**Who it is for**
- Farm-machinery dealers who sell and service spraying equipment for contractors. Ground sprayers cannot reach wet, steep or tall crops.

**Product**
- A battery crop-spraying drone with four rotors, 500 a year.

**Work targets**
- Carries 35 L (35 kg) of liquid
- Sprays at least 9 L/min; droplet size adjustable in flight, whatever the flow
- One battery empties one tank, with 1.5 minutes of flight besides and a fifth of its charge left
- Shows the liquid left to within 1 kg

**Size and handling**
- Take-off mass at most 80 kg
- Ready to fly: within 2.8 m square, and at most 850 mm high, so that one person can fill it
- For the road: within 1.1 x 0.9 m, made ready by one person without tools
- Must not take off unless it is fully made ready
- Lands full at twice its weight
- Stands full or empty on a 10° slope

**Must fit**
- The dealers' battery: 53.2 V, 30 Ah, 240 A (360 A for 10 s), 237 x 139 x 312 mm, 10.2 kg, keyed plug facing down, side catches released from the handle. Changed without tools.
- Trade spray fittings: G1/4 and 10 mm hose

**Environment**
- Pesticide, fertiliser, dust, daily hosing down; 0 to 40 °C

**Cost**
- At most €6,000 to make, without battery
- At most €150,000 of tooling

**Our shop**
- We machine, cut, bend and weld metal, mould plastics, assemble and wire. Regular suppliers cover castings, forgings, extrusions, composites, rubber, large hollow plastics, springs, finishing and circuit boards.

The designer's answer:

## What 35 kg of liquid asks of the rotors

The mass budget is 35.2 kg with the battery, so 70.2 kg full. Adding up pieces and wiring gives an estimate nearer 40 kg, so I size for 75 kg: 736 N, or 184 N per rotor.

A 1,092 mm two-blade propeller should lift 175 N at 2,700 rpm and 345 N at 3,800 rpm. Hover then needs 2,700 x √(184/175) = 2,770 rpm. At an estimated 50 A per motor for 175 N, four motors draw 200 x (736/700)^1.5 = 216 A. Two disc motors at 9.2 A and two pumps at 1.3 A bring that to 237 A, against the battery's 240 A. So thin a margin on an estimate proves nothing: the current has to be measured with a full tank, and if it is higher, the aircraft must lose mass or get larger propellers.

A 914 mm propeller would make a smaller aircraft, but hover power rises as the diameter falls: 216 x 1,092/914 = 258 A before any spraying. It loses.

The motors drive directly. Hover torque averages an estimated 7.4 N m against 7.5 rated. The rear rotors, nearer the battery, can slightly pass that with a full tank, so motor heating is to be tested; unless the maker allows that torque for a whole flight, a stronger motor is needed. Full thrust takes about 14 against 15. At 95 rpm/V, 53.2 V gives 5,050 rpm unloaded, enough for 3,800. A gearbox would add wear and a seal for nothing.

## Choices that shape the aircraft

| Question | Chosen | Rejected, and why |
|---|---|---|
| Folded arms | Front arms fold back over the rear ones; both bulkheads lean 6.4° | Upright hinges leave 121 mm between the arms. A rotor stack (125 mm) and half an arm root (30 mm) need 155 |
| Frame | Closed tubes | Yaw twists the frame. A 60 x 35 x 3 tube has a torsion constant of 224,000 mm⁴; the same wall slit open has 1,600 |
| Hinge | Two short pins | One through pin stands where the cables cross as the arm folds |
| Droplets | Spinning discs | With fan nozzles, droplet size follows pressure and so flow |
| Tank | Rotomoulded in one piece | An injection-moulded tank needs two large tools and a weld, too much for 500 a year |

With the lean, the folded arms' axes lie 184 mm apart. The rotors stand 1,450 mm apart across and 1,439 mm lengthwise, which leaves about 350 mm between neighbouring propeller circles.

## An arm that folds but does not rattle

At full thrust the hinge carries 345 N x 0.646 m = 223 N m. The fork's jaws are 71 mm apart at mid-thickness, so each 12 mm pin takes 3.1 kN. On 8.9 mm of jaw that is 29 MPa, fit for a filled nylon bush, which bears about 80 at rest. The carbon tube, 50 mm outside and 46 inside, sees 345 x 538 / 3,480 mm³ = 53 MPa where it leaves the root.

On the front arms the thrust leans 5° from the hinge, in the folding direction; on the rear arms it presses the arm open. That gives 345 x 0.087 x 0.646 = 19 N m, plus up to 15 N m of motor reaction. At 46 mm from the hinge, the latch holds about 750 N. A sprung hook with an 8° wedge catches a pin in the fork, and a thumb screw drives the wedge tight. A magnet in the hook faces a Hall switch only when the latch is shut. Folded arms snap into plastic cradles on the side beams.

Each fork is dowelled to both of its tubes. Lengthwise the thrust acts 0.50 m from the side beam's joint: 345 x 0.50 / 0.049 m between dowels = 3.5 kN on each 10 mm dowel. Screws alone would slip in their clearance.

## From tank to droplets

The tank drops between the side beams and rests on four shoes over two 50 kg load cells. Full, it weighs about 38 kg; a landing at twice its weight puts 38 kg on each cell. The mass on the cells gives the liquid left.

Two pumps of 5 L/min sit on a manifold below the sump. Hoses run through a flow meter to discs under the rear rotors, whose wash carries the spray down. An 84 mm disc at 15,000 rpm has a rim speed of 66 m/s. Bringing 5 L/min to that speed takes 0.083 kg/s x 66 x 0.042 = 0.23 N m, against 0.25 rated. Disc speed sets the droplets and pump speed the flow. Valves opening at 0.3 bar stop drips.

## Battery, heat and cables

The battery slides down two flared guides behind the tank onto a blade socket. Two busbars feed the arms. AWG8 cables pass between the hinge pins and on inside the tubes; hoses are clipped outside the rear arms. Each speed controller lies on its pod's cast floor, finned and washed by the rotor. The distribution board has a gasketed bay with sealed grommets.

## Materials and processes at 500 aircraft a year

| Pieces | Material | Process, and what it asks |
|---|---|---|
| Cross and side beams, braces, nozzle stalks | 6061 tube | Sawn, drilled in jigs; no moulds or dies |
| Forks, arm roots, levers, leg sockets, hubs | 6061 | Milled; one fork, root and lever serve all corners |
| Pod halves, 2,000 of each | A380 | Die cast; draft, 2.5 mm walls, ribs as tube saddles |
| Blades, 2,000 of each hand | PA6-GF30 | Moulded; cored roots |
| Clamps, shoes, battery guides | PA6-GF30 | Moulded |
| Canopy, rear cover | ASA | Moulded |
| Tank | HDPE | Rotomoulded; rounded edges, blind insert pockets |
| Skids | 6061 tube | Bent soft, then aged |
| Tray, hanger, bay plate | 5052 | Laser cut; tray and hanger bent |
| Manifold, nozzle bodies, stalk mounts | Acetal | Milled or turned |
| Cradles | Acetal | Laser cut |
| Bells, stator carriers, discs | 6061 | Turned |
| Hinge pins, motor shafts | 420 stainless | Turned, hardened, ground |
| Hub straps, nozzle plates | 6061 | Laser cut |
| Busbars | Copper | Laser cut, tinned |
| Filler cap | PP | Moulded |
| Gaskets, thermal pads | FKM, sponge, silicone | Die cut |
| Feet, hose clips | EPDM | Pressed |
| Latch springs | 304 stainless | Coiled |
| Circuit boards | FR4 | Assembled by a supplier, varnished |

Stators, controllers, bearings, arm tubes, pumps, sensors, radars and fittings are bought.

## Building and servicing it

The forks and beams go together first, with the side beams reamed through the forks' lugs. Electronics tray, skids and battery bay follow, then the arms, built on the bench without their propellers. Their cable lugs screw to the busbars from outside, through the distribution board. The canopy follows, then the tank with its pumps attached, the rear cover and the propellers. In service, four cross screws free the tank from its cells, and the strainer unscrews from below and drains it.

## Verdict on each target

- **35 L, 35 kg:** not yet shown. A batch that leaves 5 % of air needs a tank of 35 / 0.95 = 36.8 L. With its crown 20 mm lower, the tank would hold 35.3 L to the lip, and such a batch would be 33.5 L. Each millimetre of height there adds 0.09 L, so it holds 35.3 + 20 x 0.09 = 37.1 L, and the batch is 35.2 L. The tank's shrinkage can vary by more than that 0.2 L, so the first mouldings have to be measured, and the crown raised if they fall short. The 35 kg depends on the hover current above.
- **9 L/min:** met, 10 L/min by pump rating at 1.2 bar; the valves need 0.3 bar and the hoses about 0.1.
- **Droplet size:** adjustable by disc speed; its range is to be tested.
- **One battery per tank:** met on the estimated current. Four fifths of 30 Ah at 237 A lasts 6.1 minutes; 3.5 of spraying and 1.5 of flight make 5.
- **Liquid left within 1 kg:** to be tested.
- **80 kg:** met by estimate, at about 75 kg against a budget of 70.2 kg. The first aircraft must be weighed, and its pieces lightened if it passes 45 kg with the battery.
- **2.8 m square:** met, 2.54 x 2.53 m over the propellers.
- **850 mm high:** met, 770 mm over the cap's grip.
- **1.1 x 0.9 m folded:** missed with blades. Without them it is about 0.82 x 0.73 m, but nothing on the aircraft holds them folded. Each arm needs a holder for them, fitted by hand, that also keeps the rotor from turning. Its shape has to be worked out, and how the rear blades lie between the folded arms, clear of the cradles.
- **One person, no tools:** met for the arms, with thumb screws and hooks.
- **No take-off unless ready:** missed. Each latch is sensed, but its thumb screw is not. Each thumb screw needs a switch that closes only when it is tight; how that tells a tight screw from one that only touches the root, and how its wires leave the arm, has to be worked out. No sensor watches the blades, so the flight controller first turns every rotor slowly, then fast enough to swing folded blades open, and refuses take-off if one is blocked or shakes; whether that opens or finds every folded blade is to be tested.
- **Landing at twice the weight:** to be tested, the skids first.
- **10° slope:** met. The feet are 462 mm apart across and 490 lengthwise. With the centre of mass taken 500 mm high and the battery's pull to the rear counted, it tips at about 20°.
- **Battery:** fits with 0.7 to 1 mm a side; changed without tools.
- **G1/4 and 10 mm hose:** met; pumps and nozzles have G1/4 ports, and the hose is 10 x 8 mm.
- **Chemicals, dust, hosing, 0 to 40 °C:** to be tested.
- **€6,000 and €150,000:** not costed; prices for the bought parts, moulds and dies are needed before release. Rotomoulding, shared corner pieces and untooled tubes and sheet serve both; die casting saves milling 4,000 pod halves a year.

The main trade-off is thrust in reserve. The rotors could give 1.9 times the full weight, but 360 A allows only about (360/216)^(2/3) = 1.4, and that for only 10 s. Gusts with a full tank must be flown with care. The flight controller flies back to where it took off before the wind grows too strong for the load, because a steep or tall crop is no place to land; the limits are to be found in flight tests, and may cost part of the load on windy days. Whether the dealers can take that is still to be asked. The model that follows has neither the blade holders nor the thumb screws' switches; both must come before its release.

design.py (build123d, millimetres) builds the pieces and their assembly, and ends with product, the parts list, where each made piece names the folder of its shop programs. Its other words: bodies: what moves as one, the first standing still; joins: how the copies of a body hold; joints: a tree, each at 0 in the pose drawn; stops: copies that meet at the end of a range; springs: their two ends; order: each copy with the way it comes from, and how far; show: about six seconds of the product at work; beside: lies by the product; limbs: a latch, tab or flap that bends as part of its piece; carries: the load of its use; yearly: how many are made in a year; spec: the ratings, loads, sizes and flows of such a product; drives: what moves each axis; tools: tool points with their payload; balances: it walks, flies, swims or balances; harnesses: wires and cables with their ends, holds and runs, cut to length; tolerances: datums, sizes and fits that matter, by piece. Part 1 of 4:

FILE: design.py
"""35 L spraying quadcopter. The nose points to -y, the aircraft's left is +x."""

import functools
import math
from bisect import bisect
from itertools import accumulate

from build123d import *


# Skeleton. Each bulkhead has its own frame: x along its beam, y toward the tank, z along the hinges.
FRAME_PITCH = 6.4  # both bulkheads lean forward, so that the folded arms pass one above the other
FRONT_AT, REAR_AT = (0, -295, 538), (0, 280, 417)
HINGE = (232, -17)
HINGE_OFFSET = 20  # from the tube's axis to the hinge
ARM_SWEEP, ARM_LENGTH = 38.5, 646
ARM_FOLD = 125
ROTOR_ANGLES = (49, -43, 41, -37)  # from +x; arms 1 to 4 are front left, front right, rear right, rear left
PROP_D = 1092

# Frame. Its beams are closed tubes, because each yaw command twists it
WEB, SIDE_WALL = 3, 2
CROSS_H, CROSS_Y, CROSS_HALF = 60, (-17, 18), 144  # tube 60 x 35 x 3
CROSS_MID = sum(CROSS_Y) / 2
SIDE_H, SIDE_W, SIDE_X, SIDE_END = 50, 25, 165, 26  # tube 50 x 25 x 2
FLANGE_X = SIDE_W / 2  # the screws in a side beam's top wall
KEY_HOLE, CRADLE_KEY = 11, 8.5  # in the wall that faces a screw, for its head and the key; they also drain the tube
FORK_H, FORK_GAP, FORK_THROAT, SPIGOT_X, CABLE_BORE = 80, 62.2, 170, 104, 24
SPIGOT_SCREWS, SPIGOT_DOWEL = [(113, CROSS_MID), (135, CROSS_MID)], (124, 8, 14)  # the dowel's place, diameter and length
LUG_T, LUG_H, LUG_END, LUG_MID = 11, 36, 97, 54
LUG_SCREWS, SLEEVE_D = [(y, z) for y in (53, 74) for z in (-9, 9)], 10  # they clamp the inner wall through sleeves
LUG_DOWELS, LUG_DOWEL_D = (39, 88), 10
DOWEL_GRIP = 0.02  # the seats that hold an m6 dowel pin are reamed this much under its size
BUSH_D, BUSH_FLANGE, PIVOT_D, KEEPER_Z, KEEPER_SEAT = 14, 20, 12, 18, 12.5
CRADLE_Y, CRADLE_T, CRADLE_PITCH, CRADLE_JAW, CRADLE_LIP, CRADLE_FLEX = 185, 12, 22, 9.5, 5, 6.6
RIVET_NUT = {4: (6, 8.5, 4.5), 5: (7, 10, 5.5)}  # reduced head: hole, length as set, thread at the far end

# Arm root and latch: x along the tube from the hinge's foot, y toward the hinge
ROOT_H, ROOT_GAP, ROOT_D, ROOT_X, ROOT_BORE = 60, 22, 58, (26, 42, 108), 40
TUBE_D, TUBE_WALL, TUBE_X = 50, 2, (38, ARM_LENGTH - 58)
TUBE_SCREW_X = 75
CATCH, CATCH_D, HOOK_WEDGE, HOOK_TAKE_UP = (-18, -26), 8, 8, 2.2  # the wedge's angle, and its spare travel for tolerance and wear
LATCH_PIVOT, LATCH_PIN_D, LATCH_LIFT = (16, -26), 6, 12
LOCK_SCREW, LOCK_SCREW_L, LOCK_BOSS, LOCK_TURNS = (36, -30), 25, -53, 5  # where its tip bears on the root
SPRING_X, SPRING_Y, SPRING_D = 58, (-27.5, -45), 9
LOCK_SENSOR, LOCK_MAGNET, LOCK_SENSOR_L = (-31, -27.7), (-30, -30), 28  # the magnet is in the hook, so only a shut latch is sensed

# Pod and motor: z along the rotor from the tube's axis, x outward
POD_R, POD_TOP, POD_BOTTOM, POD_NECK, POD_END, POD_WALL = 70, 36, 35, 40, -126, 2.5
HOOD_X, HOOD_W, HOOD_TOP = -66, 23, 50
SADDLES, PEG_X, PEG_D = (-112, -96, -80, -64), -96, 5
PLINTH, PAD_T, OUTLET_D, POD_FINS = ((-27, 45), (-35, 35), -31), (2, 1.6), 25, (24, 4)  # the pad free and squeezed; count and height of the fins
CLAMP_SCREWS = [(x, y) for x in (-112, -80) for y in (-33, 33)]
RIM_SCREWS = [(58, -24), (58, 24)]
ESC_X, ESC_Z, ESC_SCREWS = (-20, 44), (PLINTH[2] + PAD_T[1], 23.5), [(x, y) for x in (-10, 30) for y in (-40, 40)]
CARRIER_PCD, CARRIER_PILOT, PHASE_HOLE, PHASE_D = 56, 36, (-47, 0), 20
BEARING_Z = (36, 66)  # two 6001-2RS with C3 clearance
STATOR_D, STATOR_BORE, STATOR_Z, STATOR_H, STATOR_TEETH, MAGNETS = 111, 40, 51, 18, 36, 42
BELL_D, BELL_BORE, BELL_Z, SHAFT_D, PILOT_D = 122, 119, (40, 77, 86), 12, 16
BELL_VENTS, VENT_D = (82, 6), 20
HUB_PCD, HUB_T, HUB_W, BLADE_PIVOT, BLADE_SEAT = 31, 12, 42, 36, 3.2
BLADE_ROOT_T, BLADE_ROOT_R, BLADE_PIN_D, WASHER_T, WAVE_T, STRAP_T = 16, 15, 8, 1, 0.5, 3.04
BLADE_FOLD = {"cw": [-146, 137.5], "ccw": [-137.5, 146]}  # until a blade meets its fellow
# From the pivot: distance, leading edge, trailing edge, thickness, thickness of the edges, angle, rise
BLADE_ROWS = [(22, 18, -18, 5.6, 3, 0, 0), (45, 21, -26, 5.6, 2.4, 8, 0), (75, 26, -42, 5.6, 1.4, 16, 0), (115, 32, -56, 5.6, 1, 17, 1), (180, 31, -54, 5.6, 1, 14, 2),
              (260, 27, -47, 5.5, 1, 10.5, 2), (340, 22, -39, 5.1, 1, 8.5, 2), (420, 16, -31, 4.3, 1, 7, 1), (475, 10, -25, 3.2, 1, 6, 0), (PROP_D / 2 - BLADE_PIVOT, -2, -20, 2, 1, 5.5, -5)]
BLADE_BUSH_D, BLADE_EYE_WALL, BLADE_WEB, BLADE_RIM, BLADE_SCREW_L = 12, 4.5, 3.8, 2.8, 25

# Nozzle, in the pod's frame
STALK_D, STALK_WALL, STALK_Z, STALK_PCD = 36, 1.5, (-48, -190), 50
STALK_SCREW_Z, COLLAR_R = (-68, -177), 24
NOZZLE_Z, NOZZLE_D, NOZZLE_PCD, NOZZLE_PLATE_T, NOZZLE_GASKET_T = (-166, -281), 66, 59, 3.04, (1, 0.8)  # the gasket free and squeezed
HOSE_D, CLIP_X, CLIP_EYE, CLIP_W = 10, (240, 345, 450), 32, 10  # along the far side of the rear arms
FEED_R, FEED_FACE, FEED_Z, GALLERY, JET_D = 23, 31.2, -262, (5.556, 5), 4.2  # the gallery is one 7/32 cutter wide
DISC_D, DISC_SCREW_Z, DISC_GROOVES = 84, -303, (72, 1.587, 0.7)  # count, cutter and depth
DISC_MOTOR_D, DISC_MOTOR_L, DISC_MOTOR_PILOT, DISC_MOTOR_PITCH, DISC_SHAFT_D = 36, 60, 13, 25, 5

# Landing gear
LEG_X, LEG_D, LEG_WALL, LEG_TOP, LEG_BOLT_Z = 170, 22, 1.5, -46, -68
SOCKET_PITCH, SOCKET_D, SOCKET_H, SOCKET_FLANGE = 38, 28, 46, 6
FOOT_X, FOOT_Y, FOOT_D, FOOT_L = 231, 245, 36, 44
SKID_R, SKID_NOSE_R, FRONT_KNEE, REAR_KNEE = 50, 85, -100, -190
SKID_RUN = [(FOOT_X, -420, FOOT_D / 2), (FOOT_X, -190, FOOT_D / 2), (205, -88, 122), (205, 108, 122), (FOOT_X, 190, FOOT_D / 2), (FOOT_X, 360, FOOT_D / 2)]
BRACE_D, BRACE_Z, BRACE_GAP, CLAMP_WALL, CLAMP_GAP = 18, {"front": 300, "rear": 263}, 13, 3, 0.4
BRACE_BOLTS = {"front": (44,), "rear": (21, 33)}  # from the leg's axis

# Tank. Rows: height, x from and to, y from and to, fullness, parting
TANK_WALL, TANK_MID, TANK_FLOOR = 3.5, -20, 162
TANK_LOWER = [(z, -a, a, y0, y1, n, TANK_MID) for z, a, y0, y1, n in [
    (TANK_FLOOR, 50, -76, 26, 3.4), (180, 84, -112, 38, 4.4), (212, 125, -139, 55, 5.2), (270, 153, -149, 85, 7), (340, 162, -151, 96, 9), (440, 162, -151, 96, 9), (515, 162, -149, 81, 9), (590, 162, -145, 74, 8)]]
TANK_UPPER = [(z, -a, a, y0, y1, n, TANK_MID) for z, a, y0, y1, n in [  # the back leans with the battery, 12 clear of it
    (455, 205, -159, 97, 9), (540, 205, -159, 90, 9), (618, 203, -159, 82, 8.5), (658, 180, -158, 77, 7), (690, 134, -149, 70, 5.4), (708, 92, -126, 50, 4.4)]]
TANK_FLUTE, BACK_FLUTES, CROWN_FLUTE = (25, 5), (-52, 52), 45  # radius and depth, and where they lie across
SCALE_Y, SCALE_TICKS = -80, (280, 350, 418)  # at 5, 10 and 15 litres
NECK_AT, NECK_TILT, NECK_D, NECK_BORE, NECK_L, FILLER_D = (-97, TANK_MID, 732), 15, 150, 128, 110, 122
CAP_D, CAP_H, CAP_WALL, CAP_GRIP, GASKET_T, GASKET_FREE = 172, 31, 3, 14, 4.4, 6
VENT_AT, VENT_HOLE = (0, 30), 8
BAYONET_W, BAYONET_OUT, BAYONET_Z, BAYONET_RAMP, DETENT = 30, 4, (-19, -5.5), (16, 1.8), (3, 0.4)
SUMP_Y, SUMP_D, SUMP_SEAT, SUMP_SCREWS = -24, 20, (42, 0.5), [(x, y) for x in (-21, 21) for y in (-19, 19)]
INSERT_D, INSERT_L, INSERT_POCKET = 6.4, 9.5, 11.5  # the hole and length of an M5 heat-set insert
INSERT_CLEAR = 6.2  # screw holes over the inserts take up the scatter of the tank's shrinkage, and still bear on the brass
MANIFOLD, PUMP_TILT, PUMP_DROP, PUMP_PITCH, PUMP_PORT = (96, 70, 36), 8, 14, 56, (0, 23.5, 30)
CELL_Y, CELL_L, CELL_H, CELL_PITCH = -14, 156, 10, 24  # along the side beam
CELL_STUDS, STUD_D = [(-69, 21), (69, 28)], 13  # place along the cell and height
SHOE, SHOE_PITCH, SHOE_RIM, SHOE_CROSS = (20, 46, 4), 32, 12, 5.5
PIPE_THREAD = (13.16, 1.337, 11.8)  # G1/4: outside, pitch, tap drill

# Nose, in the front bulkhead's frame
COVER_WALL, SHEET_T, BEND_R = 2.5, 1.9, 2
LEDGE_Z, CANOPY_BACK = 60, 140
CANOPY_SCREWS = [(LEG_X - SOCKET_PITCH / 2, 0), (140, 108)]
RTK_AT, LAMP_AT, LAMP_W, LAMP_H, WHIP_AT = (139, 77), (138, 3), 18, 60, (140, 128)
TRAY_T, TRAY_BEND_R, TIE_X, TIE_Y = 3.04, 4, (-63, -74, -85), 26
TRAY_Z, TRAY_HALF, TRAY_END, TAB_Y, TAB_HALF, TAB_Z = -CROSS_H / 2 - TRAY_T, 149, 138, -22, 26, -114
TRAY_SCREWS, TRAY_WAY, WEB_WAY, GROMMET_D = [(x, 0) for x in (-80, -45, 45, 80)], (-98, 56), 62, 20
HUB_AT, HUB_SIZE, HUB_HOLES, HUB_LIFT = (0, 54), (140, 54), (130, 44), 10
CONTROLLER_AT, CONTROLLER_SIZE, CONTROLLER_HOLES = (0, 111), (104, 48, 24), (114, 38)
RADAR_Z, GIMBAL_Z, CAMERA_AT, TERRAIN_Y, UNIT_PITCH, UNIT_THREAD_L = -55, -102, (0, -54, -108), 54, 32, 8

# Battery bay, in the rear bulkhead's frame
BATTERY, BATTERY_Y, BATTERY_FLOOR = (237, 139, 267), 93, -112  # 312 over the handle
GUIDE_X, GUIDE_Z, GUIDE_SCREWS = 127, (-109, 104), [(y, z) for y in (-28, 28) for z in (-50, 2)]
HANGER_Y, HANGER_SCREWS = (50, 138), (160, 191)
METER_Y, METER_PITCH, METER_PORT = 94, 92, (22, 38, -15)
POST_L = LEDGE_Z + CROSS_H / 2

# Power bay behind the rear beam
BAY_X, BAY_Z, BAY_R, BAY_Y, BAY_GASKET_T = 116, (-70, 54), 18, CROSS_Y[0] - SHEET_T, (3, 2)  # the gasket free and squeezed
POWER_WAY, POWER_WAY_D, BAY_WAYS = 72, 32, [(x, -52) for x in (-84, 42, 84)]
POWER_BOARD, POWER_HOLES, BOARD_SPACER, BOARD_POST, REAR_POSTS = (170, 84), (160, 74), 15, 30, [(-97, -19), (97, -19)]
SOCKET_EARS, SOCKET_NECK, BUSBAR_Z, BUSBAR, BUSBAR_BOLT = 45, 14, 14, (80, 20, 3.42), 30
BUSBAR_Y = BAY_Y - BOARD_POST + BOARD_SPACER + BUSBAR[2]

UP, DOWN = (Align.CENTER, Align.CENTER, Align.MIN), (Align.CENTER, Align.CENTER, Align.MAX)
X, Y, Z = Vector(1, 0, 0), Vector(0, 1, 0), Vector(0, 0, 1)
CUT = Mode.SUBTRACT
CLEAR = {3: 3.4, 4: 4.5, 5: 5.5, 6: 6.6}
PITCH = {3: 0.5, 4: 0.7, 5: 0.8, 6: 1, 8: 1.25, 10: 1.5}


def point(frame, x=0, y=0, z=0):
    return (frame * Pos(x, y, z)).position


def way(frame, x=0, y=0, z=0):
    return (point(frame, x, y, z) - frame.position).normalized()


def pod_frame(arm):
    """At the rotor's axis: x outward, and z as upright as the tube's slope lets it be."""
    out = way(arm, 1)
    return Plane(point(arm, ARM_LENGTH), out, Vector(0, 0, 1) - out * out.Z).location


FRONT = Pos(FRONT_AT) * Rot(FRAME_PITCH, 0, 0)
REAR = Pos(REAR_AT) * Rot(FRAME_PITCH, 0, 0) * Rot(0, 0, 180)
OVER = Rot(0, 180, 0)
CORNERS = [FRONT, FRONT * OVER, REAR, REAR * OVER]  # one fork, root and lever serve all four
IN_FORK = Pos(*HINGE) * Rot(0, 0, -ARM_SWEEP) * Pos(0, -HINGE_OFFSET)
ARMS = [corner * IN_FORK for corner in CORNERS]
PODS = [pod_frame(arm) for arm in ARMS]
ROTORS = [pod * Rot(0, 0, angle - math.degrees(math.atan2(way(pod, 1).Y, way(pod, 1).X))) for pod, angle in zip(PODS, ROTOR_ANGLES)]
SIDE_RUN = point(REAR, 0, LUG_MID) - point(FRONT, 0, LUG_MID)
SIDE_SLOPE = math.degrees(math.atan2(SIDE_RUN.Z, SIDE_RUN.Y))
SIDE_MITRE = FRAME_PITCH - SIDE_SLOPE
SIDES = Pos(point(FRONT, 0, LUG_MID) + SIDE_RUN / 2) * Rot(SIDE_SLOPE, 0, 0)  # midway between the side beams, y along them
SUMP = Pos(0, SUMP_Y, TANK_FLOOR)  # the manifold's top
PUMP_SEATS = [Pos(side * MANIFOLD[0] / 2) * Rot(0, side * (90 - PUMP_TILT), 0) * Pos(side * PUMP_DROP) for side in (1, -1)]
NOZZLES = [PODS[2] * Rot(0, 0, -90), PODS[3] * Rot(0, 0, 90)]  # x toward the inlet; the left one mirrors the right
CRADLE_DROP = (CRADLE_Y - LUG_MID) * math.tan(math.radians(SIDE_MITRE))
CRADLES = [FRONT * Pos(0, CRADLE_Y), FRONT * Pos(0, CRADLE_Y) * Rot(0, 0, 180), REAR * Pos(0, CRADLE_Y) * Rot(180, 0, 0), REAR * Pos(0, CRADLE_Y) * OVER]
CELLS = [SIDES * Pos(side * (SIDE_X + FLANGE_X), CELL_Y, SIDE_H / 2) for side in (1, -1)]
SHOES = [Pos(point(cell, 0, y, CELL_H / 2) + Z * (height + SHOE[2])) * OVER for cell in CELLS for y, height in CELL_STUDS]  # under the tank's shoulders, z down
NECK = Pos(NECK_AT) * Rot(0, -NECK_TILT, 0)


# ---------------------------------------------------------------- features that many pieces use

def block(xs, ys, zs):
    return Solid.make_box(*(max(v) - min(v) for v in (xs, ys, zs)), Plane((min(xs), min(ys), min(zs))))


def rod(d, a, b):
    a, b = Vector(a), Vector(b)
    return Solid.make_cylinder(d / 2, (b - a).length, Plane(a, z_dir=b - a))


def outline(corners):
    """A face from corners (x, y) or (x, y, radius)."""
    with BuildSketch() as sketch:
        with BuildLine():
            Polyline(*[c[:2] for c in corners], close=True)
        make_face()
        for x, y, radius in (c for c in corners if len(c) > 2):
            fillet(sketch.vertices().sort_by_distance((x, y, 0))[0], radius)
    return sketch.sketch.face()


def prism(corners, start, end, plane=Plane.XY):
    return Solid.extrude(plane.offset(start) * outline(corners), plane.z_dir * (end - start))


def turned(corners):
    """A solid of revolution about z from corners (r, z) or (r, z, radius)."""
    return Solid.revolve(Plane.XZ * outline(corners), 360, Axis.Z)


def both_sides(corners):
    return corners + [(-c[0], *c[1:]) for c in reversed(corners)]


def oblong(xs, ys, *radius):
    return [(xs[0], ys[0], *radius), (xs[1], ys[0], *radius), (xs[1], ys[1], *radius), (xs[0], ys[1], *radius)]


def tapered(levels, plane=Plane.XY):
    """Straight flanks between outlines, each given as (height, corners)."""
    return Solid.make_loft([(plane.offset(z) * outline(corners)).outer_wire() for z, corners in levels], ruled=True)


def pin(d, x, y, z0, z1, draft=1.5):
    """A boss or core pin that is d across at z0 and widens toward z1."""
    return Pos(x, y) * turned([(0, z0), (d / 2, z0), (d / 2 + abs(z1 - z0) * math.tan(math.radians(draft)), z1), (0, z1)])


def circle_of(pcd, count, start=45):
    return [(pcd / 2 * math.cos(a), pcd / 2 * math.sin(a)) for a in (math.radians(start + 360 * k / count) for k in range(count))]


def grid(size, at=(0, 0)):
    return [(at[0] + i * size[0] / 2, at[1] + j * size[1] / 2) for i in (-1, 1) for j in (-1, 1)]


def facing(at, z):
    """A place whose z points along the given way."""
    return Plane(at, z_dir=z).location


def hole(at, along, d, depth, **more):
    """A drilled hole, depth to its full diameter. More: flat (no point), countersink, ream, tap and tap_depth."""
    return dict(at=tuple(at), along=tuple(along), d=d, depth=depth, **more)


def tapped(at, along, m, length, depth=None):
    return hole(at, along, round(m - PITCH[m] + 0.01, 1), depth or length + 3 * PITCH[m], tap=m, tap_depth=length)


def rivet_hole(at, along, m):
    return hole(at, along, RIVET_NUT[m][0], WEB + 1, countersink=RIVET_NUT[m][0] + 1)


def drills(holes):
    """What the drills and taps take out."""
    cutters = []
    for h in holes:
        r, thread, depth = h["d"] / 2, h.get("tap_depth", 0), h["depth"]
        mouth = [(h["tap"] / 2, 0), (h["tap"] / 2, thread)] + [(r, thread)] * (thread < depth) if thread else [(r, 0)]
        if "countersink" in h:
            mouth = [(h["countersink"] / 2, 0), (r, h["countersink"] / 2 - r)]
        cutters.append(facing(h["at"], h["along"]) * turned([(0, 0), *mouth, (r, depth), (0, depth + (0 if h.get("flat") else 0.6 * r))]))
    return cutters


SPANS = 20


def section(x, y0, y1, z0, z1, n, mid, slope):
    """The outline across X at x: y0 to y1 wide at height mid, z0 to z1 high. n: 2 an ellipse, 3 full, 6 nearly square; (above, below) if they differ. Both halves lean in from mid by slope, the draft."""
    y, half, edges = (y0 + y1) / 2, (y1 - y0) / 2, []
    for high, power in zip((z1 - mid, z0 - mid), n if isinstance(n, tuple) else (n, n)):
        lean = min(slope * abs(high), 0.6 * half)
        turns = [k * math.pi / 400 for k in range(401)]
        rise = [abs(math.sin(t)) ** (2 / power) if 0 < k < 400 else 0 for k, t in enumerate(turns)]
        fine = [Vector(x, y + (half - lean * r) * math.copysign(abs(math.cos(t)) ** (2 / power), math.cos(t)), mid + high * r) for t, r in zip(turns, rise)]
        run = [0, *accumulate((b - a).length for a, b in zip(fine, fine[1:]))]
        spots = [(bisect(run, s := run[-1] * k / SPANS) - 1, s) for k in range(1, SPANS)]
        points = [fine[0], *(fine[i] + (fine[i + 1] - fine[i]) * ((s - run[i]) / (run[i + 1] - run[i])) for i, s in spots), fine[-1]]
        ways = [Vector(0, -lean, way * high).normalized() * (run[-1] / SPANS) for way in (1, -1)]
        edges.append(Edge.make_spline(points, ways, parameters=list(range(SPANS + 1)), scale=False))
    return Wire(edges)


def even(rows):
    """Rows at even steps, on curves that pass through the given ones and never overshoot them: a loft through uneven sections bulges."""
    flat = [(*r[:5], *(r[5] if isinstance(r[5], tuple) else (r[5], r[5])), r[6]) for r in rows]
    steps = [math.hypot(b[0] - a[0], max(abs(v - u) for u, v in zip(a[1:5], b[1:5]))) for a, b in zip(flat, flat[1:])]
    rates = [[(v - u) / h for u, v in zip(a, b)] for a, b, h in zip(flat, flat[1:], steps)]
    slopes = [rates[0], *([2 * p * q / (p + q) if p * q > 0 else 0 for p, q in zip(a, b)] for a, b in zip(rates, rates[1:])), rates[-1]]
    out, count = [], min(max(round(sum(steps) / 15), 20), 40)
    for i in range(count):
        s, k = i * sum(steps) / (count - 1), 0
        while k < len(steps) - 1 and s > steps[k]:
            s, k = s - steps[k], k + 1
        t, h = s / steps[k], steps[k]
        r = [(1 + 2 * t) * (1 - t) ** 2 * a + t * (1 - t) ** 2 * h * p + t * t * (3 - 2 * t) * b + t * t * (t - 1) * h * q for a, b, p, q in zip(flat[k], flat[k + 1], slopes[k], slopes[k + 1])]
        out.append((*r[:5], (r[5], r[6]), r[7]))
    return out


def body(rows, wall=0, draft=2):
    """A smooth upright solid through rows; with wall, the room inside it."""
    rows, inner = even(rows), []
    half = lambda row: (row[2] - row[1] + row[4] - row[3]) / 4
    corner = lambda row: half(row) * 2 ** (-1 / row[5][0])
    for k, row in enumerate(rows):
        a, b = rows[max(k - 1, 0)], rows[min(k + 1, len(rows) - 1)]
        sides = (row[0], *(row[i] + wall * math.hypot(1, (b[i] - a[i]) / (b[0] - a[0])) * (1 if i % 2 else -1) for i in range(1, 5)))
        inset = wall * math.hypot(math.sqrt(0.5), (corner(b) - corner(a)) / (b[0] - a[0]))  # keeps the wall even in the corners
        inner.append((*sides, -1 / math.log2((corner(row) - inset) / half(sides)), row[6]))
    return Solid.make_loft([Plane.ZX * section(*row, math.tan(math.radians(draft))) for row in inner])


# ---------------------------------------------------------------- tank

def tank_shoulders(wall):
    """Their underside steps up with the side beams, from one level seat to the next."""
    (high, low), step = (shoe.position.Z + wall for shoe in SHOES[:2]), TANK_MID + 0.44 * wall
    with BuildPart() as form:
        add(body(TANK_UPPER, wall))
        add(prism([(130, low), (step - 8, low, 14 - wall), (step - 30, high, 10 + wall), (-118, high, 30), (-178, high + 20), (-178, 400), (130, 400)], -250, 250, Plane.YZ), mode=CUT)
        seat = [f for f in form.faces() if f.geom_type != GeomType.BSPLINE and f.center().Z < 600]
        fillet([e for e in form.edges() if sum(e in f.edges() for f in seat) == 1], 6.5 - wall)
    return form.part


INSERTS = [*(SUMP * Pos(x, y) for x, y in SUMP_SCREWS), *(shoe * Pos(0, y * SHOE_PITCH / 2) * OVER for shoe in SHOES for y in (-1, 1))]


def tank_flutes(wall):
    """One runs over the crown, and two stiffen the back."""
    (radius, depth), top, back = TANK_FLUTE, TANK_UPPER[-1][0], TANK_LOWER[4][4]
    d, out = 2 * (radius + wall), radius - depth
    crown = Edge.make_three_point_arc(*((CROWN_FLUTE, TANK_MID + y, top + out - drop) for y, drop in ((-160, 14), (0, 0), (160, 14))))
    return [Solid.sweep(Face(Wire.make_circle(d / 2, Plane(crown @ 0, X, crown % 0))), crown), *(rod(d, (x, back + out, 250), (x, back + out, 505)) for x in BACK_FLUTES)]


def level_scale():
    """A line with its ticks, sunk in each side."""
    edge = [(SCALE_Y - y, tick + z) for tick in SCALE_TICKS for y, z in ((2, -1.5), (34, -1.5), (34, 1.5), (2, 1.5))]
    low, high = SCALE_TICKS[0] - 20, SCALE_TICKS[-1] + 50
    return prism([(SCALE_Y + 2, high), (SCALE_Y + 2, low), (SCALE_Y - 2, low), *edge, (SCALE_Y - 2, high)], -180, 180, Plane.YZ) - body(TANK_LOWER, 0.5)


@functools.cache
def tank_form(wall=0):
    """The tank's outside, or with wall its inside."""
    with BuildPart() as form:
        add(tank_shoulders(wall))
        add(body(TANK_LOWER, wall))
        fillet(form.edges(Select.NEW), 3 + wall)
        if wall:
            add(block((-300, 300), (-300, 300), (TANK_FLOOR + wall, TANK_UPPER[-1][0] - wall)), mode=Mode.INTERSECT)
        r, (seat, root) = NECK_D / 2 - wall, BAYONET_Z
        add(NECK * Rot(0, 0, 40) * turned([(0, -wall), (r, -wall, 5 - wall), (r, -NECK_L + 25), (r - 20, -NECK_L), (0, -NECK_L)]))
        lug = [(r, seat), (r + 0.7, seat + 0.85 * wall), (r + BAYONET_OUT, seat + wall + 0.5), (r + BAYONET_OUT, seat + 6), (r, root - 1)] if wall else [(r + BAYONET_OUT, seat, 1), (r + BAYONET_OUT, seat + 7, 3), (r, root)]
        ends = [(BAYONET_W / 2 - less * wall, r + out) for less, out in ((0, -2.5), (0.8, -0.3), (1.2, BAYONET_OUT + 1))]  # the lugs are hollow beads four walls wide, which the powder follows
        bead = Rot(0, 0, 40) * turned([(r - 1, seat), *lug, (r - 1, root)]) & prism(both_sides(ends), seat - 1, root + 1)
        add([NECK * Rot(0, 0, a) * bead for a in range(0, 360, 90)])
        if not wall:
            add(level_scale(), mode=CUT)
        add(tank_flutes(wall), mode=CUT)
    return form.part


def insert_seats(wall=0):
    """Blind pockets: the wall closes over loose pins in the mould, so that no screw hole reaches the liquid."""
    r, top = INSERT_D / 2 + wall, INSERT_POCKET + wall
    return [insert * turned([(0, -1), (r + 0.2 * wall, -1), (r, top, 1 + wall), (0, top)]) for insert in INSERTS]


TANK_HOLES = [hole(SUMP.position, Z, *SUMP_SEAT, flat=True), hole(SUMP.position, Z, SUMP_D, TANK_WALL + 1, flat=True)]  # the spot face takes the parting line off the O-ring's seat


def make_tank():
    with BuildPart() as tank:
        add(tank_form())
        add(tank_form(TANK_WALL) - insert_seats(TANK_WALL), mode=CUT)
        add(insert_seats(), mode=CUT)
        add(Pos(NECK_AT) * rod(FILLER_D, Z * -21, Z * 21), mode=CUT)
        add(drills(TANK_HOLES), mode=CUT)
    return tank.part


SHOE_HOLES = [hole((SHOE[0] / 2, 0, SHOE[2] + SHOE_CROSS), -X, CLEAR[4], SHOE[0] + 1)]


def shoe_moulding():
    (w, length, t), r, rim = SHOE, STUD_D / 2 + 0.3, SHOE[2] + SHOE_RIM
    with BuildPart() as shoe:
        add(tapered([(z, oblong((less - w / 2, w / 2 - less), (less - length / 2, length / 2 - less), 5)) for z, less in ((0, 0), (t, 0.1))]))
        add(tapered([(z, oblong((less - w / 2, w / 2 - less), (less - w / 2, w / 2 - less), 6)) for z, less in ((t, 0.1), (rim, 0.32))]))
        add(turned([(0, t), (r, t), (r + 0.1, rim - 1.2), (r + 1.2, rim), (0, rim)]), mode=CUT)
        add([pin(INSERT_CLEAR, 0, y * SHOE_PITCH / 2, 0, t) for y in (-1, 1)], mode=CUT)
    return shoe.part


def make_tank_shoe():
    """Spreads the load over the tank's shoulder. Its socket drops over a load cell's stud, and a cross screw holds it there without bypassing the cell."""
    with BuildPart() as shoe:
        add(shoe_moulding())
        add(drills(SHOE_HOLES), mode=CUT)
    return shoe.part


CAP_TOP = GASKET_T + CAP_WALL
CAP_RIM, CAP_BORE = CAP_TOP - CAP_H, NECK_D / 2 + BAYONET_OUT + 0.6


def cap_windows():
    """The mould reaches the bayonet's ledges through these, outside the gasket."""
    inner, half, low = NECK_D / 2 + 0.6, BAYONET_W / 2, BAYONET_Z[0] - BAYONET_RAMP[1]
    band = turned([(inner - 0.4, CAP_TOP), (CAP_BORE + 0.8, CAP_TOP), (CAP_BORE + 0.5, low), (inner, low)])
    return [band & Rot(0, 0, a) * tapered([(z, oblong((60, 90), (-w - BAYONET_RAMP[0], w + 5))) for z, w in ((low, half), (CAP_TOP, half + 0.4))]) for a in range(0, 360, 90)]


def make_filler_cap():
    r, skirt, spigot, seat, half = CAP_D / 2, CAP_BORE + CAP_WALL, NECK_BORE / 2 + 1.2, BAYONET_Z[0], BAYONET_W / 2
    run, rise = BAYONET_RAMP
    with BuildPart() as cap:
        add(Rot(0, 0, 45) * turned([(0, CAP_TOP), (skirt, CAP_TOP, 1.5), (skirt + 0.4, CAP_RIM + 3), (r, CAP_RIM + 3), (r, CAP_RIM), (CAP_BORE + 0.4, CAP_RIM), (CAP_BORE, GASKET_T),
                                    (spigot, GASKET_T), (spigot, 1.2), (spigot - 2, 1.2), (spigot - 2, GASKET_T), (0, GASKET_T)]))
        rib = tapered([(CAP_RIM + 2, oblong((skirt - 1, r - 0.3), (-1.6, 1.6), 0.6)), (CAP_TOP - 3, oblong((skirt - 1, r - 1), (-1.1, 1.1), 0.6))])
        with PolarLocations(0, 12, 15):
            add(rib)
        add(cap_windows(), mode=CUT)
        ramp = [(-half - run, seat - 3.6), (half + 5.3, seat - 3.6), (half + 5.3, seat - rise), (half + 5.04, seat), (half + 4, seat + 2.5), (half + 0.6, seat + 2.5), (half + 0.6, seat), (-half - 0.6, seat),
                (-half - 0.6 - DETENT[0], seat + DETENT[1]), (-half - run, seat - rise)]
        ledge = Rot(0, 0, 45) * turned(oblong((NECK_D / 2 + 0.6, CAP_BORE + 1.5), (seat - 4, seat + 3))) & prism(ramp, 60, 90, Plane.YZ)
        with PolarLocations(0, 4):
            add(ledge)
        grip = lambda t: oblong((-66 - t, 66 + t), (-t, t), 0.6)
        add(tapered([(CAP_TOP - 1, grip(1.6)), (CAP_TOP + CAP_GRIP, grip(1.2))]))
        add(pin(VENT_HOLE, *VENT_AT, GASKET_T, CAP_TOP), mode=CUT)
    return cap.part


def make_cap_gasket():
    with BuildPart() as gasket:
        Cylinder(NECK_D / 2 - 0.2, GASKET_FREE, align=UP)
        Cylinder(NECK_BORE / 2, GASKET_FREE, align=UP, mode=CUT)
    return gasket.part


SEAL_GROOVE, STRAINER_THREAD, STRAINER_SEAT = (28, 38.6, 2.5), (30, 1.5, 10), -5.5  # for an O-ring 28 x 4, squeezed by a quarter
LEVEL_Z = -9.5  # above the crown of the pump ports, so it falls dry before the pumps draw air
MANIFOLD_TOP_HOLES = [*(hole((x, y, 0), -Z, INSERT_CLEAR, MANIFOLD[2]) for x, y in SUMP_SCREWS), hole((0, 0, 0), -Z, SUMP_D - 1, 1 - STRAINER_SEAT, flat=True)]
STRAINER_BORE = [hole(Z * -MANIFOLD[2], Z, STRAINER_THREAD[0] - STRAINER_THREAD[1], MANIFOLD[2] + STRAINER_SEAT, flat=True, tap=STRAINER_THREAD[0], pitch=STRAINER_THREAD[1], tap_depth=STRAINER_THREAD[2])]
MANIFOLD_PORT_HOLES = [*(hole(seat.position, way(seat, z=-1), 10, 40) for seat in PUMP_SEATS), tapped((0, MANIFOLD[1] / 2, LEVEL_Z), -Y, 8, 19, 24),
                       *(tapped(point(seat, 0, y * PUMP_PITCH / 2), way(seat, z=-1), 4, 13) for seat in PUMP_SEATS for y in (-1, 1))]


def make_manifold():
    """Takes the liquid from the sump through the strainer to both pumps; the strainer unscrews from below and drains the tank."""
    w, d, h = MANIFOLD
    with BuildPart() as manifold:
        add(prism(both_sides([(w / 2, 0), (w / 2 + h * math.tan(math.radians(PUMP_TILT)), -h, 3)]), -d / 2, d / 2, Plane.XZ))
        add(turned(oblong((SEAL_GROOVE[0] / 2, SEAL_GROOVE[1] / 2), (-SEAL_GROOVE[2], 0))), mode=CUT)
        add(drills(MANIFOLD_TOP_HOLES + STRAINER_BORE + MANIFOLD_PORT_HOLES), mode=CUT)
    return manifold.part


# ---------------------------------------------------------------- canopy

# Facets of the left half, each through three points; the right half is their mirror image
CANOPY_WINGS = [
    [(178, -28, 0), (178, -28, 50), (184, 140, 50)],  # side
    [(122, -46, 0), (122, -46, 50), (178, -28, 50)],  # lamp face
    [(0, -46, LEDGE_Z + COVER_WALL - 0.5), (100, -46, LEDGE_Z + COVER_WALL - 0.5), (0, 140, LEDGE_Z + COVER_WALL + 1.6)],  # ledge
    [(178, -28, -56), (130, -46, -80), (130, 54, -82)]]  # under the cheek
CANOPY_NOSE = [
    [(0, -121, 58), (50, -121, 58), (0, -112, 0)],  # front
    [(76, -120, 58), (122, -44, 58), (68, -112, 0)],  # flank
    [(0, -112, 4), (50, -112, 4), (0, -48, -76)],  # chin
    [(0, -121, 60), (50, -121, 60), (0, -97, 80)],  # forehead
    [(0, -97, 80), (50, -97, 80), (0, 86, 107)],  # top
    [(0, 86, 107), (50, 86, 107), (0, 140, 108)],  # crown
    [(122, -44, 60), (124, 140, 62), (95, 86, 107)],  # brow
    [(122, -44, 0), (122, -44, 50), (125, 140, 50)],  # side
    [(0, -48, -72), (50, -48, -72), (0, 52, -74)]]  # underside


def faceted(facets, wall, radius):
    """What lies behind all facets and their mirror images, with its edges rounded."""
    with BuildPart() as solid:
        add(block((-250, 250), (-200, CANOPY_BACK + 20), (-90 + wall, 200)))
        for corners in facets:
            for side in (1, -1) if corners[0][0] else (1,):
                a, b, c = (Vector(side * x, y, z) for x, y, z in corners)
                normal = (b - a).cross(c - a).normalized()
                normal *= math.copysign(1, normal.dot(a - Vector(0, 20, 10)))
                split(bisect_by=Plane(a - normal * wall, z_dir=normal), keep=Keep.BOTTOM)
        fillet([e for e in solid.edges() if e.center().Y < CANOPY_BACK + 19], radius - wall)
    return solid.part


@functools.cache
def canopy_form(wall=0):
    """The canopy's outside, or with wall its inside; it draws forward, along -y."""
    with BuildPart() as form:
        add(faceted(CANOPY_WINGS, wall, 6))
        add(faceted(CANOPY_NOSE, wall, 6))
        arch = lambda rise: both_sides([(54 + 0.4 * wall, -12 + rise + wall, 8 + wall), (168 + 0.4 * wall, -114 + rise + wall)])
        add(tapered([(130, arch(2)), (-170, arch(-4))], Plane.XZ), mode=CUT)  # the arch between the cheeks
        valley = lambda w, z: both_sides([(w + 30 + 0.4 * wall, z + 30 - wall), (w + 0.4 * wall, z - wall, 4 + wall)])
        add(tapered([(130, valley(66, 67)), (-170, valley(56, 109))], Plane.XZ), mode=CUT)  # the panel between the brows
        split(bisect_by=Plane.XZ.offset(-CANOPY_BACK - 4 * wall), keep=Keep.TOP)
    return form.part


def canopy_opening(*radius):
    """Where the frame and the forks pass: open to the rear."""
    with BuildPart() as opening:
        add(prism([(-22, -120), (-22, 46, *radius), (CANOPY_BACK + 10, 49), (CANOPY_BACK + 10, -120)], -220, 220, Plane.YZ))
        for side in (1, -1):
            add(tapered([(50, oblong(sorted((side * 166, side * 220)), (-42, 44.6), *radius)), (15, oblong(sorted((side * 165, side * 221)), (-43, 45.4), *radius))], Plane.XZ))
    return opening.part


def ledge_top(y):
    (_, y0, z0), _, (_, y1, z1) = CANOPY_WINGS[2]
    return z0 + (z1 - z0) * (y - y0) / (y1 - y0)


LAMP_SEAT, LAMP_PITCH = -29, 76
LAMPS = [Pos(side * LAMP_AT[0], LAMP_SEAT, LAMP_AT[1]) * Rot(90, 0, 90 - side * 90) for side in (1, -1)]  # z forward, x outward
CANOPY_HOLES = [hole((side * x, y, LEDGE_Z + 5), -Z, d, 7) for side in (1, -1) for (x, y), d in zip([*CANOPY_SCREWS, RTK_AT], (CLEAR[5], CLEAR[5], 8.5))]


def lamp_windows():
    pill = lambda more: oblong((-LAMP_W / 2 - more, LAMP_W / 2 + more), (-LAMP_H / 2 - more, LAMP_H / 2 + more), LAMP_W / 2 - 0.5)
    return [lamp * tapered([(2, pill(0.6)), (20, pill(0.2))]) for lamp in LAMPS]


def lamp_bosses():
    return [lamp * (pin(6.4, 0, y, 0, 10.6, 1) - pin(2.3, 0, y, 9, -1, 0.6)) for lamp in LAMPS for y in (-LAMP_PITCH / 2, LAMP_PITCH / 2)]


def make_canopy():
    with BuildPart() as canopy:
        add(canopy_form())
        add(canopy_form(COVER_WALL), mode=CUT)
        add(canopy_opening(4), mode=CUT)
        add(lamp_windows(), mode=CUT)
        add(lamp_bosses())
        add(drills(CANOPY_HOLES), mode=CUT)
    return canopy.part


REAR_COVER_Y = (BAY_Y - POST_L - COVER_WALL, BAY_Y - BAY_GASKET_T[1])


def bay_plan(less):
    return oblong((less - BAY_X, BAY_X - less), (BAY_Z[0] + less, BAY_Z[1] - less), BAY_R - less)


def rear_cover_form(wall=0):
    back, rim = REAR_COVER_Y
    return tapered([(-rim - wall, bay_plan(wall)), (-back - 10 - 0.4 * wall, bay_plan(2 + wall)), (-back - wall, bay_plan(11 + 0.4 * wall))], Plane.XZ)


def make_rear_cover():
    """Over the busbars and the distribution board. Its rim presses on the gasket all round, and no cable passes it."""
    with BuildPart() as cover:
        add(rear_cover_form())
        add(rear_cover_form(COVER_WALL), mode=CUT)
        add([rod(CLEAR[5], (x, REAR_COVER_Y[0], z), (x, REAR_COVER_Y[0] + COVER_WALL, z)) for x, z in REAR_POSTS], mode=CUT)
    return cover.part


def make_bay_plate():
    """Closes the power bay toward the battery; the socket's neck fills its notch. Its y is the bulkhead's z."""
    with BuildPart() as plate:
        add(prism(bay_plan(-2), 0, SHEET_T))
        add(block((-SOCKET_NECK - 0.1, SOCKET_NECK + 0.1), (CROSS_H / 2, BAY_Z[1] + 2), (0, SHEET_T)), mode=CUT)
        for places, d in ((REAR_POSTS, CLEAR[5]), (grid(POWER_HOLES), CLEAR[3]), (BAY_WAYS, GROMMET_D), ([(POWER_WAY, 0), (-POWER_WAY, 0)], POWER_WAY_D + 3.4)):
            add([rod(d, (x, y, 0), (x, y, SHEET_T)) for x, y in places], mode=CUT)
    return plate.part


BAY_GASKET = (-2, 5)  # its edges, inward from the cover's rim


def make_bay_gasket():
    with BuildPart() as gasket:
        add(prism(bay_plan(BAY_GASKET[0]), 0, BAY_GASKET_T[0]))
        add(prism(bay_plan(BAY_GASKET[1]), 0, BAY_GASKET_T[0]), mode=CUT)
    return gasket.part


# ---------------------------------------------------------------- propeller

AEROFOIL_KNOTS, BLADE_RIB = [0, 0.06, 0.14, 0.29, 0.48, 0.72, 0.89, 1], 6
BLADE_RIBS = [(17, 50, 3), (BLADE_RIB, 66, 2), (-BLADE_RIB, 66, 2), (-17.5, 60, -2)]  # place across the blade; distance and height at which each runs out


def aerofoil(row, hand):
    """Points along the upper and the lower side of one section, from the leading edge back."""
    x, lead, trail, thick, edge, angle, rise = row
    chord, sides = lead - trail, []
    for side in (1, -1):
        points = []
        for t in (0, 0.03, 0.1, 0.25, 0.45, 0.7, 0.88, 1):
            half = (edge + (thick - edge) * 2.6 * math.sqrt(t) * (1 - t)) / 2
            camber = 0.14 * chord * t * (1 - t) * min(angle / 10, 1)
            p = Vector(0, lead - t * chord, camber + side * half).rotate(Axis.X, angle)
            points.append(Vector(x, hand * (lead - t * chord) * math.cos(math.radians(angle)), p.Z + rise))
        sides.append(points)
    return sides


def blade_wire(row, hand):
    upper, lower = aerofoil(row, hand)
    curve = lambda points: Edge.make_spline(points, parameters=AEROFOIL_KNOTS)
    return Wire([curve(upper), Edge.make_line(upper[-1], lower[-1]), curve(lower), Edge.make_line(lower[0], upper[0])])


def blade(hand):
    """43 x 14 blade about its pivot; hand 1 turns anticlockwise seen from above. A pair lifts 175 N at 2700 rpm, and 345 N at 3800."""
    top = BLADE_ROOT_T / 2
    plan = lambda less, *radius: [(less - BLADE_ROOT_R, less - 15, 14 - less), (26 - less, less - 20.5, *radius), (26 - less, 20.5 - less, *radius), (less - BLADE_ROOT_R, 15 - less, 14 - less)]
    with BuildPart() as piece:
        add(Solid.make_loft([blade_wire(row, hand) for row in BLADE_ROWS]))
        add(tapered([(-top, plan(0.1)), (0, plan(0)), (top, plan(0.1))]))
        add([Pos(0, hand * y) * prism([(25, -top), (x, z - 0.5), (x, z + 0.5), (25, top)], -1.2, 1.2, Plane.XZ) for y, x, z in BLADE_RIBS])  # ribs carry the root into the blade
        for z in ((BLADE_WEB / 2, top), (-BLADE_WEB / 2, -top)):  # the root is cored round its eye
            pocket = tapered([(z[0], plan(BLADE_RIM, 2)), (z[1], plan(BLADE_RIM - 0.1, 2))])
            cores = (pocket - [pin(BLADE_BUSH_D + 2 * BLADE_EYE_WALL, 0, 0, *z[::-1]), *(block((0, 24), (y - 1.2, y + 1.2), z) for y in (-BLADE_RIB, BLADE_RIB))]).solids()
            add([core.fillet(0.6, core.edges().filter_by_position(Axis.Z, z[0] - 0.01, z[0] + 0.01)) for core in cores], mode=CUT)
        Cylinder(BLADE_BUSH_D / 2 - 0.02, BLADE_ROOT_T, mode=CUT)
    return piece.part


def make_blade_ccw():
    return blade(1)


def make_blade_cw():
    return blade(-1)


HUB_SINK = 6.2
PIVOT_POSITION = 0.05  # tolerance zone of the pivot holes in hub and strap, so that any strap fits any hub
BLADE_SEATS = [hole((x, 0, HUB_T), -Z, BLADE_PIN_D, BLADE_SEAT, flat=True) for x in (-BLADE_PIVOT, BLADE_PIVOT)]  # with the strap they hold each pivot in double shear
STRAP_HOLES = [hole((x, 0, STRAP_T), -Z, BLADE_PIN_D + 0.03, STRAP_T + 2, ream=True) for x in (-BLADE_PIVOT, BLADE_PIVOT)]
PROP_HUB_HOLES = [hole((0, 0, HUB_T), -Z, PILOT_D, HUB_T, ream=True), *(tapped((x, 0, HUB_T - BLADE_SEAT), -Z, 6, 11, 13) for x in (-BLADE_PIVOT, BLADE_PIVOT)),
                  *(hole((x, y, HUB_T), -Z, d, depth, flat=d > 5) for d, depth in ((CLEAR[4], HUB_T), (8, HUB_SINK)) for x, y in circle_of(HUB_PCD, 4))]


def make_propeller_hub():
    with BuildPart() as hub:
        end = BLADE_PIVOT + 14
        add(prism([(end, -11, 11), (end, 11, 11), (0, HUB_W / 2 + 1, 40), (-end, 11, 11), (-end, -11, 11), (0, -HUB_W / 2 - 1, 40)], 0, HUB_T))
        add([*drills(BLADE_SEATS + PROP_HUB_HOLES), lead_in(PILOT_D, (0, 0, 0), -Z)], mode=CUT)
    return hub.part


def make_hub_strap():
    """Ties the two pivots together; its waist lets a key reach the hub screws."""
    end = [(14, 8, 10), (28, 13, 10), (BLADE_PIVOT + 14, 13, 12)]
    with BuildPart() as strap:
        add(prism(both_sides([*((x, -y, r) for x, y, r in end), *reversed(end)]), 0, STRAP_T))
        add(drills(STRAP_HOLES), mode=CUT)
    return strap.part


# ---------------------------------------------------------------- landing gear

def skid_corners(side):
    """The corners of a skid's centre line, from the front socket to the rear one."""
    return [point(FRONT, side * LEG_X, 0, LEG_TOP), point(FRONT, side * LEG_X, 0, FRONT_KNEE), *(Vector(side * x, y, z) for x, y, z in SKID_RUN),
            point(REAR, -side * LEG_X, 0, REAR_KNEE), point(REAR, -side * LEG_X, 0, LEG_TOP)]


def skid_bends(side):
    """For each bend: where it starts, its middle, where it ends, its angle and its radius."""
    corners, bends = skid_corners(side), []
    for k, (a, b, c) in enumerate(zip(corners, corners[1:], corners[2:])):
        u, v, radius = (b - a).normalized(), (c - b).normalized(), SKID_NOSE_R if k == 1 else SKID_R
        half = math.acos(u.dot(v)) / 2
        reach = radius * math.tan(half)
        bends.append((b - u * reach, b + (v - u).normalized() * radius * (1 / math.cos(half) - 1), b + v * reach, math.degrees(2 * half), radius))
    return bends


def skid_holes(side):
    return [*(hole(point(frame, x, -LEG_D / 2, LEG_BOLT_Z), way(frame, 0, 1), 5.2, LEG_D + 1) for frame, x in ((FRONT, side * LEG_X), (REAR, -side * LEG_X))),
            *(hole(point(tee, z=LEG_D / 2), way(tee, z=-1), 4.3, LEG_D + 1) for tee, _ in (brace_end(which, side) for which in BRACE_Z))]


def skid(side):
    corners = skid_corners(side)
    with BuildPart() as piece:
        with BuildLine() as path:
            last = corners[0]
            for start, middle, end, _, _ in skid_bends(side):
                Line(last, start)
                ThreePointArc(start, middle, end)
                last = end
            Line(last, corners[-1])
        with BuildSketch(Plane(corners[0], z_dir=corners[1] - corners[0])):
            Circle(LEG_D / 2)
            Circle(LEG_D / 2 - LEG_WALL, mode=CUT)
        sweep(path=path.wire())
        add(drills(skid_holes(side)), mode=CUT)
    return piece.part


def make_skid_left():
    return skid(1)


def make_skid_right():
    return skid(-1)


SOCKET_BOLT_Z = -LEG_BOLT_Z - FORK_H / 2
SOCKET_HOLES = [hole((0, 0, SOCKET_H), -Z, 22.225, SOCKET_H - SOCKET_FLANGE, flat=True), *(hole((x * SOCKET_PITCH / 2, 0, SOCKET_FLANGE), -Z, CLEAR[5], SOCKET_FLANGE) for x in (-1, 1))]
SOCKET_CROSS_HOLES = [hole((0, -SOCKET_D / 2, SOCKET_BOLT_Z), Y, 5.2, SOCKET_D + 1)]
LEAD_IN = 0.6


def lead_in(d, at, out):
    """The chamfer at the mouth of a bore."""
    return facing(at, out) * turned([(0, 0), (d / 2 + LEAD_IN, 0), (d / 2 - 1, -1 - LEAD_IN), (0, -1 - LEAD_IN)])


def make_leg_socket():
    with BuildPart() as socket:
        add(prism(oblong((-26, 26), (-16, 16), 9), 0, SOCKET_FLANGE))
        Cylinder(SOCKET_D / 2, SOCKET_H, align=UP)
        add(drills(SOCKET_HOLES + SOCKET_CROSS_HOLES), mode=CUT)
        add(lead_in(SOCKET_HOLES[0]["d"], (0, 0, SOCKET_H), Z), mode=CUT)
    return socket.part


def make_foot():
    r, half = FOOT_D / 2, FOOT_L / 2
    with BuildPart() as foot:
        add(turned([(LEG_D / 2 - 0.4, -half), (r - 3.5, -half, 1), (r - 3, -12), (r, -9, 1), (r, 9, 1), (r - 3, 12), (r - 3.5, half, 1), (LEG_D / 2 - 0.4, half)]))
    return foot.part


def brace_end(which, side):
    """Where a brace meets a leg (x along the brace, y up the leg), and how far the leg leans in."""
    corners = skid_corners(side)
    top, low = corners[1:3] if which == "front" else corners[:-3:-1]
    up, inward = (top - low).normalized(), X * -side
    return Plane(low + up * (BRACE_Z[which] - low.Z) / up.Z, inward, inward.cross(up)).location, math.asin(up.dot(inward))


def gusset_bolts():
    return [(19.5 + y * math.tan(brace_end("front", 1)[1]), y) for y in (-17.5, 17.5)]


CLAMP_SEAT, LEG_SEAT = (d / 2 + CLAMP_WALL + 0.4 for d in (BRACE_D, LEG_D))


def clamp_pins(which, hand):
    bolts = [(0, 0, LEG_SEAT), *((x, 0, CLAMP_SEAT) for x in BRACE_BOLTS[which])] + [(x, hand * y, CLAMP_GAP / 2 + CLAMP_WALL) for x, y in gusset_bolts() if which == "front"]
    return [pin(4.3, x, y, top, CLAMP_GAP / 2, 1) for x, y, top in bolts]

def clamp_half(which, hand=1):
    """One half of the tee that clamps a brace to a leg."""
    lean, base = hand * brace_end(which, 1)[1], CLAMP_GAP / 2
    leg, nose, reach = Vector(math.sin(lean), math.cos(lean)), BRACE_BOLTS[which][-1] + 8, 29 if which == "front" else 16
    plan = lambda less: [(-25, -reach + less), (nose - less, -reach + less), (nose - less, reach - less), (-25, reach - less)]
    with BuildPart() as half:
        add(rod(LEG_D + 2 * CLAMP_WALL, leg * -40, leg * 40))
        add(rod(BRACE_D + 2 * CLAMP_WALL, (0, 0, 0), (nose + 1, 0, 0)))
        if which == "front":
            shear = (reach + 1) * math.tan(lean)
            add(prism([(-shear, -reach - 1), (15 - shear, -reach - 1), (nose + 1, -10), (nose + 1, 10), (15 + shear, reach + 1), (shear, reach + 1)], 0, base + CLAMP_WALL))
        add([pin(8.6, 0, 0, LEG_SEAT, 8, 3), *(pin(8.6, x, 0, CLAMP_SEAT, 8, 3) for x in BRACE_BOLTS[which])])
        add(tapered([(base, plan(0)), (20, plan(0.7))]), mode=Mode.INTERSECT)
        add([rod(LEG_D, leg * -50, leg * 50), rod(BRACE_D, (0, 0, 0), (nose + 1, 0, 0)), *clamp_pins(which, hand)], mode=CUT)
    return half.part


def make_gusset_clamp_a():
    return clamp_half("front")


def make_gusset_clamp_b():
    return clamp_half("front", -1)


def make_tee_clamp():
    return clamp_half("rear")


def brace_length(which):
    return 2 * (brace_end(which, 1)[0].position.X - BRACE_GAP)


def brace_holes(which):
    return [hole((side * (brace_length(which) / 2 + BRACE_GAP - x), 0, BRACE_D / 2), -Z, 4.3, BRACE_D + 1) for side in (1, -1) for x in BRACE_BOLTS[which]]


def brace(which):
    with BuildPart() as tube:
        with BuildSketch(Plane.YZ):
            Circle(BRACE_D / 2)
            Circle(BRACE_D / 2 - LEG_WALL, mode=CUT)
        extrude(amount=brace_length(which) / 2, both=True)
        add(drills(brace_holes(which)), mode=CUT)
    return tube.part


def make_front_brace():
    return brace("front")


def make_rear_brace():
    return brace("rear")


# ---------------------------------------------------------------- frame

TRAY_NUTS = [rivet_hole((x, y, -CROSS_H / 2), Z, 4) for x, y in TRAY_SCREWS]
EAR_NUTS = [rivet_hole((side * SOCKET_EARS, 0, CROSS_H / 2), -Z, 4) for side in (1, -1)]
POST_NUTS = [rivet_hole((x, CROSS_Y[0], z), Y, 5) for x, z in REAR_POSTS]
CROSS_HOLES = [*(hole((side * x, y, z * CROSS_H / 2), Z * -z, CLEAR[5], WEB + 1) for side in (1, -1) for x, y in SPIGOT_SCREWS for z in (1, -1)),
               *(hole((side * SPIGOT_DOWEL[0], CROSS_MID, z * CROSS_H / 2), Z * -z, SPIGOT_DOWEL[1], WEB + 2, ream=True) for side in (1, -1) for z in (1, -1)),
               *TRAY_NUTS, *EAR_NUTS, *POST_NUTS, *(hole((side * WEB_WAY, CROSS_Y[1], 0), -Y, GROMMET_D, WEB + 1) for side in (1, -1)),
               *(hole((side * POWER_WAY, CROSS_Y[0], 0), Y, POWER_WAY_D, WEB + 1, flat=True) for side in (1, -1))]


def make_cross_beam():
    with BuildPart() as beam:
        with BuildSketch(Plane.YZ), Locations((CROSS_MID, 0)):
            Rectangle(CROSS_Y[1] - CROSS_Y[0], CROSS_H)
            Rectangle(CROSS_Y[1] - CROSS_Y[0] - 2 * WEB, CROSS_H - 2 * WEB, mode=CUT)
        extrude(amount=CROSS_HALF, both=True)
        add(drills(CROSS_HOLES), mode=CUT)
    return beam.part


SIDE_HALF = SIDE_RUN.length / 2 + (LUG_MID - SIDE_END) / math.cos(math.radians(SIDE_MITRE))


def side_holes(side):
    across = lambda p, x, d, depth, **more: hole((side * x, *tuple(point(SIDES.inverse(), *p))[1:]), X * (-side if x else side), d, depth, **more)
    lug_screws, upright = [point(frame, 0, y, z) for frame in (FRONT, REAR) for y, z in LUG_SCREWS], (CELL_Y - CELL_PITCH / 2, CELL_Y + CELL_PITCH / 2, *HANGER_SCREWS)
    return [*(across(p, x, d, SIDE_WALL + 1) for x, d in ((0, CLEAR[6]), (SIDE_W, SLEEVE_D + 0.2)) for p in lug_screws),
            *(across(point(frame, 0, y), 0, LUG_DOWEL_D - DOWEL_GRIP, SIDE_W + 2, ream=True) for frame in (FRONT, REAR) for y in LUG_DOWELS),
            *(across(point(cradle, 0, 0, z * CRADLE_PITCH / 2 - CRADLE_DROP), x, d, SIDE_WALL + 1) for x, d in ((0, CRADLE_KEY), (SIDE_W, CLEAR[4])) for cradle in CRADLES[::2] for z in (1, -1)),
            *(hole((side * FLANGE_X, y, z * SIDE_H / 2), Z * -z, d, SIDE_WALL + 1) for z, d in ((1, CLEAR[5]), (-1, KEY_HOLE)) for y in upright)]


def side_beam(side):
    shear = SIDE_H / 2 * math.tan(math.radians(SIDE_MITRE))
    with BuildPart() as beam:
        add(prism([(-SIDE_HALF + shear, -SIDE_H / 2), (SIDE_HALF + shear, -SIDE_H / 2), (SIDE_HALF - shear, SIDE_H / 2), (-SIDE_HALF - shear, SIDE_H / 2)], 0, side * SIDE_W, Plane.YZ))
        add(block((side * SIDE_WALL, side * (SIDE_W - SIDE_WALL)), (-2 * SIDE_HALF, 2 * SIDE_HALF), (SIDE_WALL - SIDE_H / 2, SIDE_H / 2 - SIDE_WALL)), mode=CUT)
        add(drills(side_holes(side)), mode=CUT)
    return beam.part


def make_side_beam_left():
    return side_beam(1)


def make_side_beam_right():
    return side_beam(-1)


JAW_T = (FORK_H - FORK_GAP) / 2
FORK_HOLES = [hole((*HINGE, FORK_H / 2), -Z, BUSH_D, FORK_H, ream=True), hole(point(IN_FORK, *CATCH, FORK_H / 2), -Z, CATCH_D, JAW_T + 2, ream=True),
              hole(point(IN_FORK, *CATCH, -FORK_H / 2), Z, CATCH_D, JAW_T + 2, ream=True), hole((FORK_THROAT, CROSS_MID, 0), -X, CABLE_BORE, FORK_THROAT - SPIGOT_X, flat=True),
              *(tapped(point(IN_FORK, *LOCK_SENSOR, z * FORK_H / 2), Z * -z, 8, JAW_T + 3) for z in (1, -1)),
              *(tapped((LEG_X + x * SOCKET_PITCH / 2, 0, z * FORK_H / 2), Z * -z, 5, 11) for x in (1, -1) for z in (1, -1)),
              *(tapped((x, y, z * (CROSS_H / 2 - WEB)), Z * -z, 5, 11, 17) for x, y in SPIGOT_SCREWS for z in (1, -1)),
              *(hole((SPIGOT_DOWEL[0], CROSS_MID, z * (CROSS_H / 2 - WEB)), Z * -z, SPIGOT_DOWEL[1] - DOWEL_GRIP, 17, ream=True) for z in (1, -1))]
LUG_HOLES = [tapped((SIDE_X, y, z), -X, 6, LUG_T + 2.5) for y, z in LUG_SCREWS]
LUG_DOWEL_HOLES = [hole((SIDE_X, y, 0), -X, LUG_DOWEL_D - DOWEL_GRIP, LUG_T + 2, ream=True) for y in LUG_DOWELS]
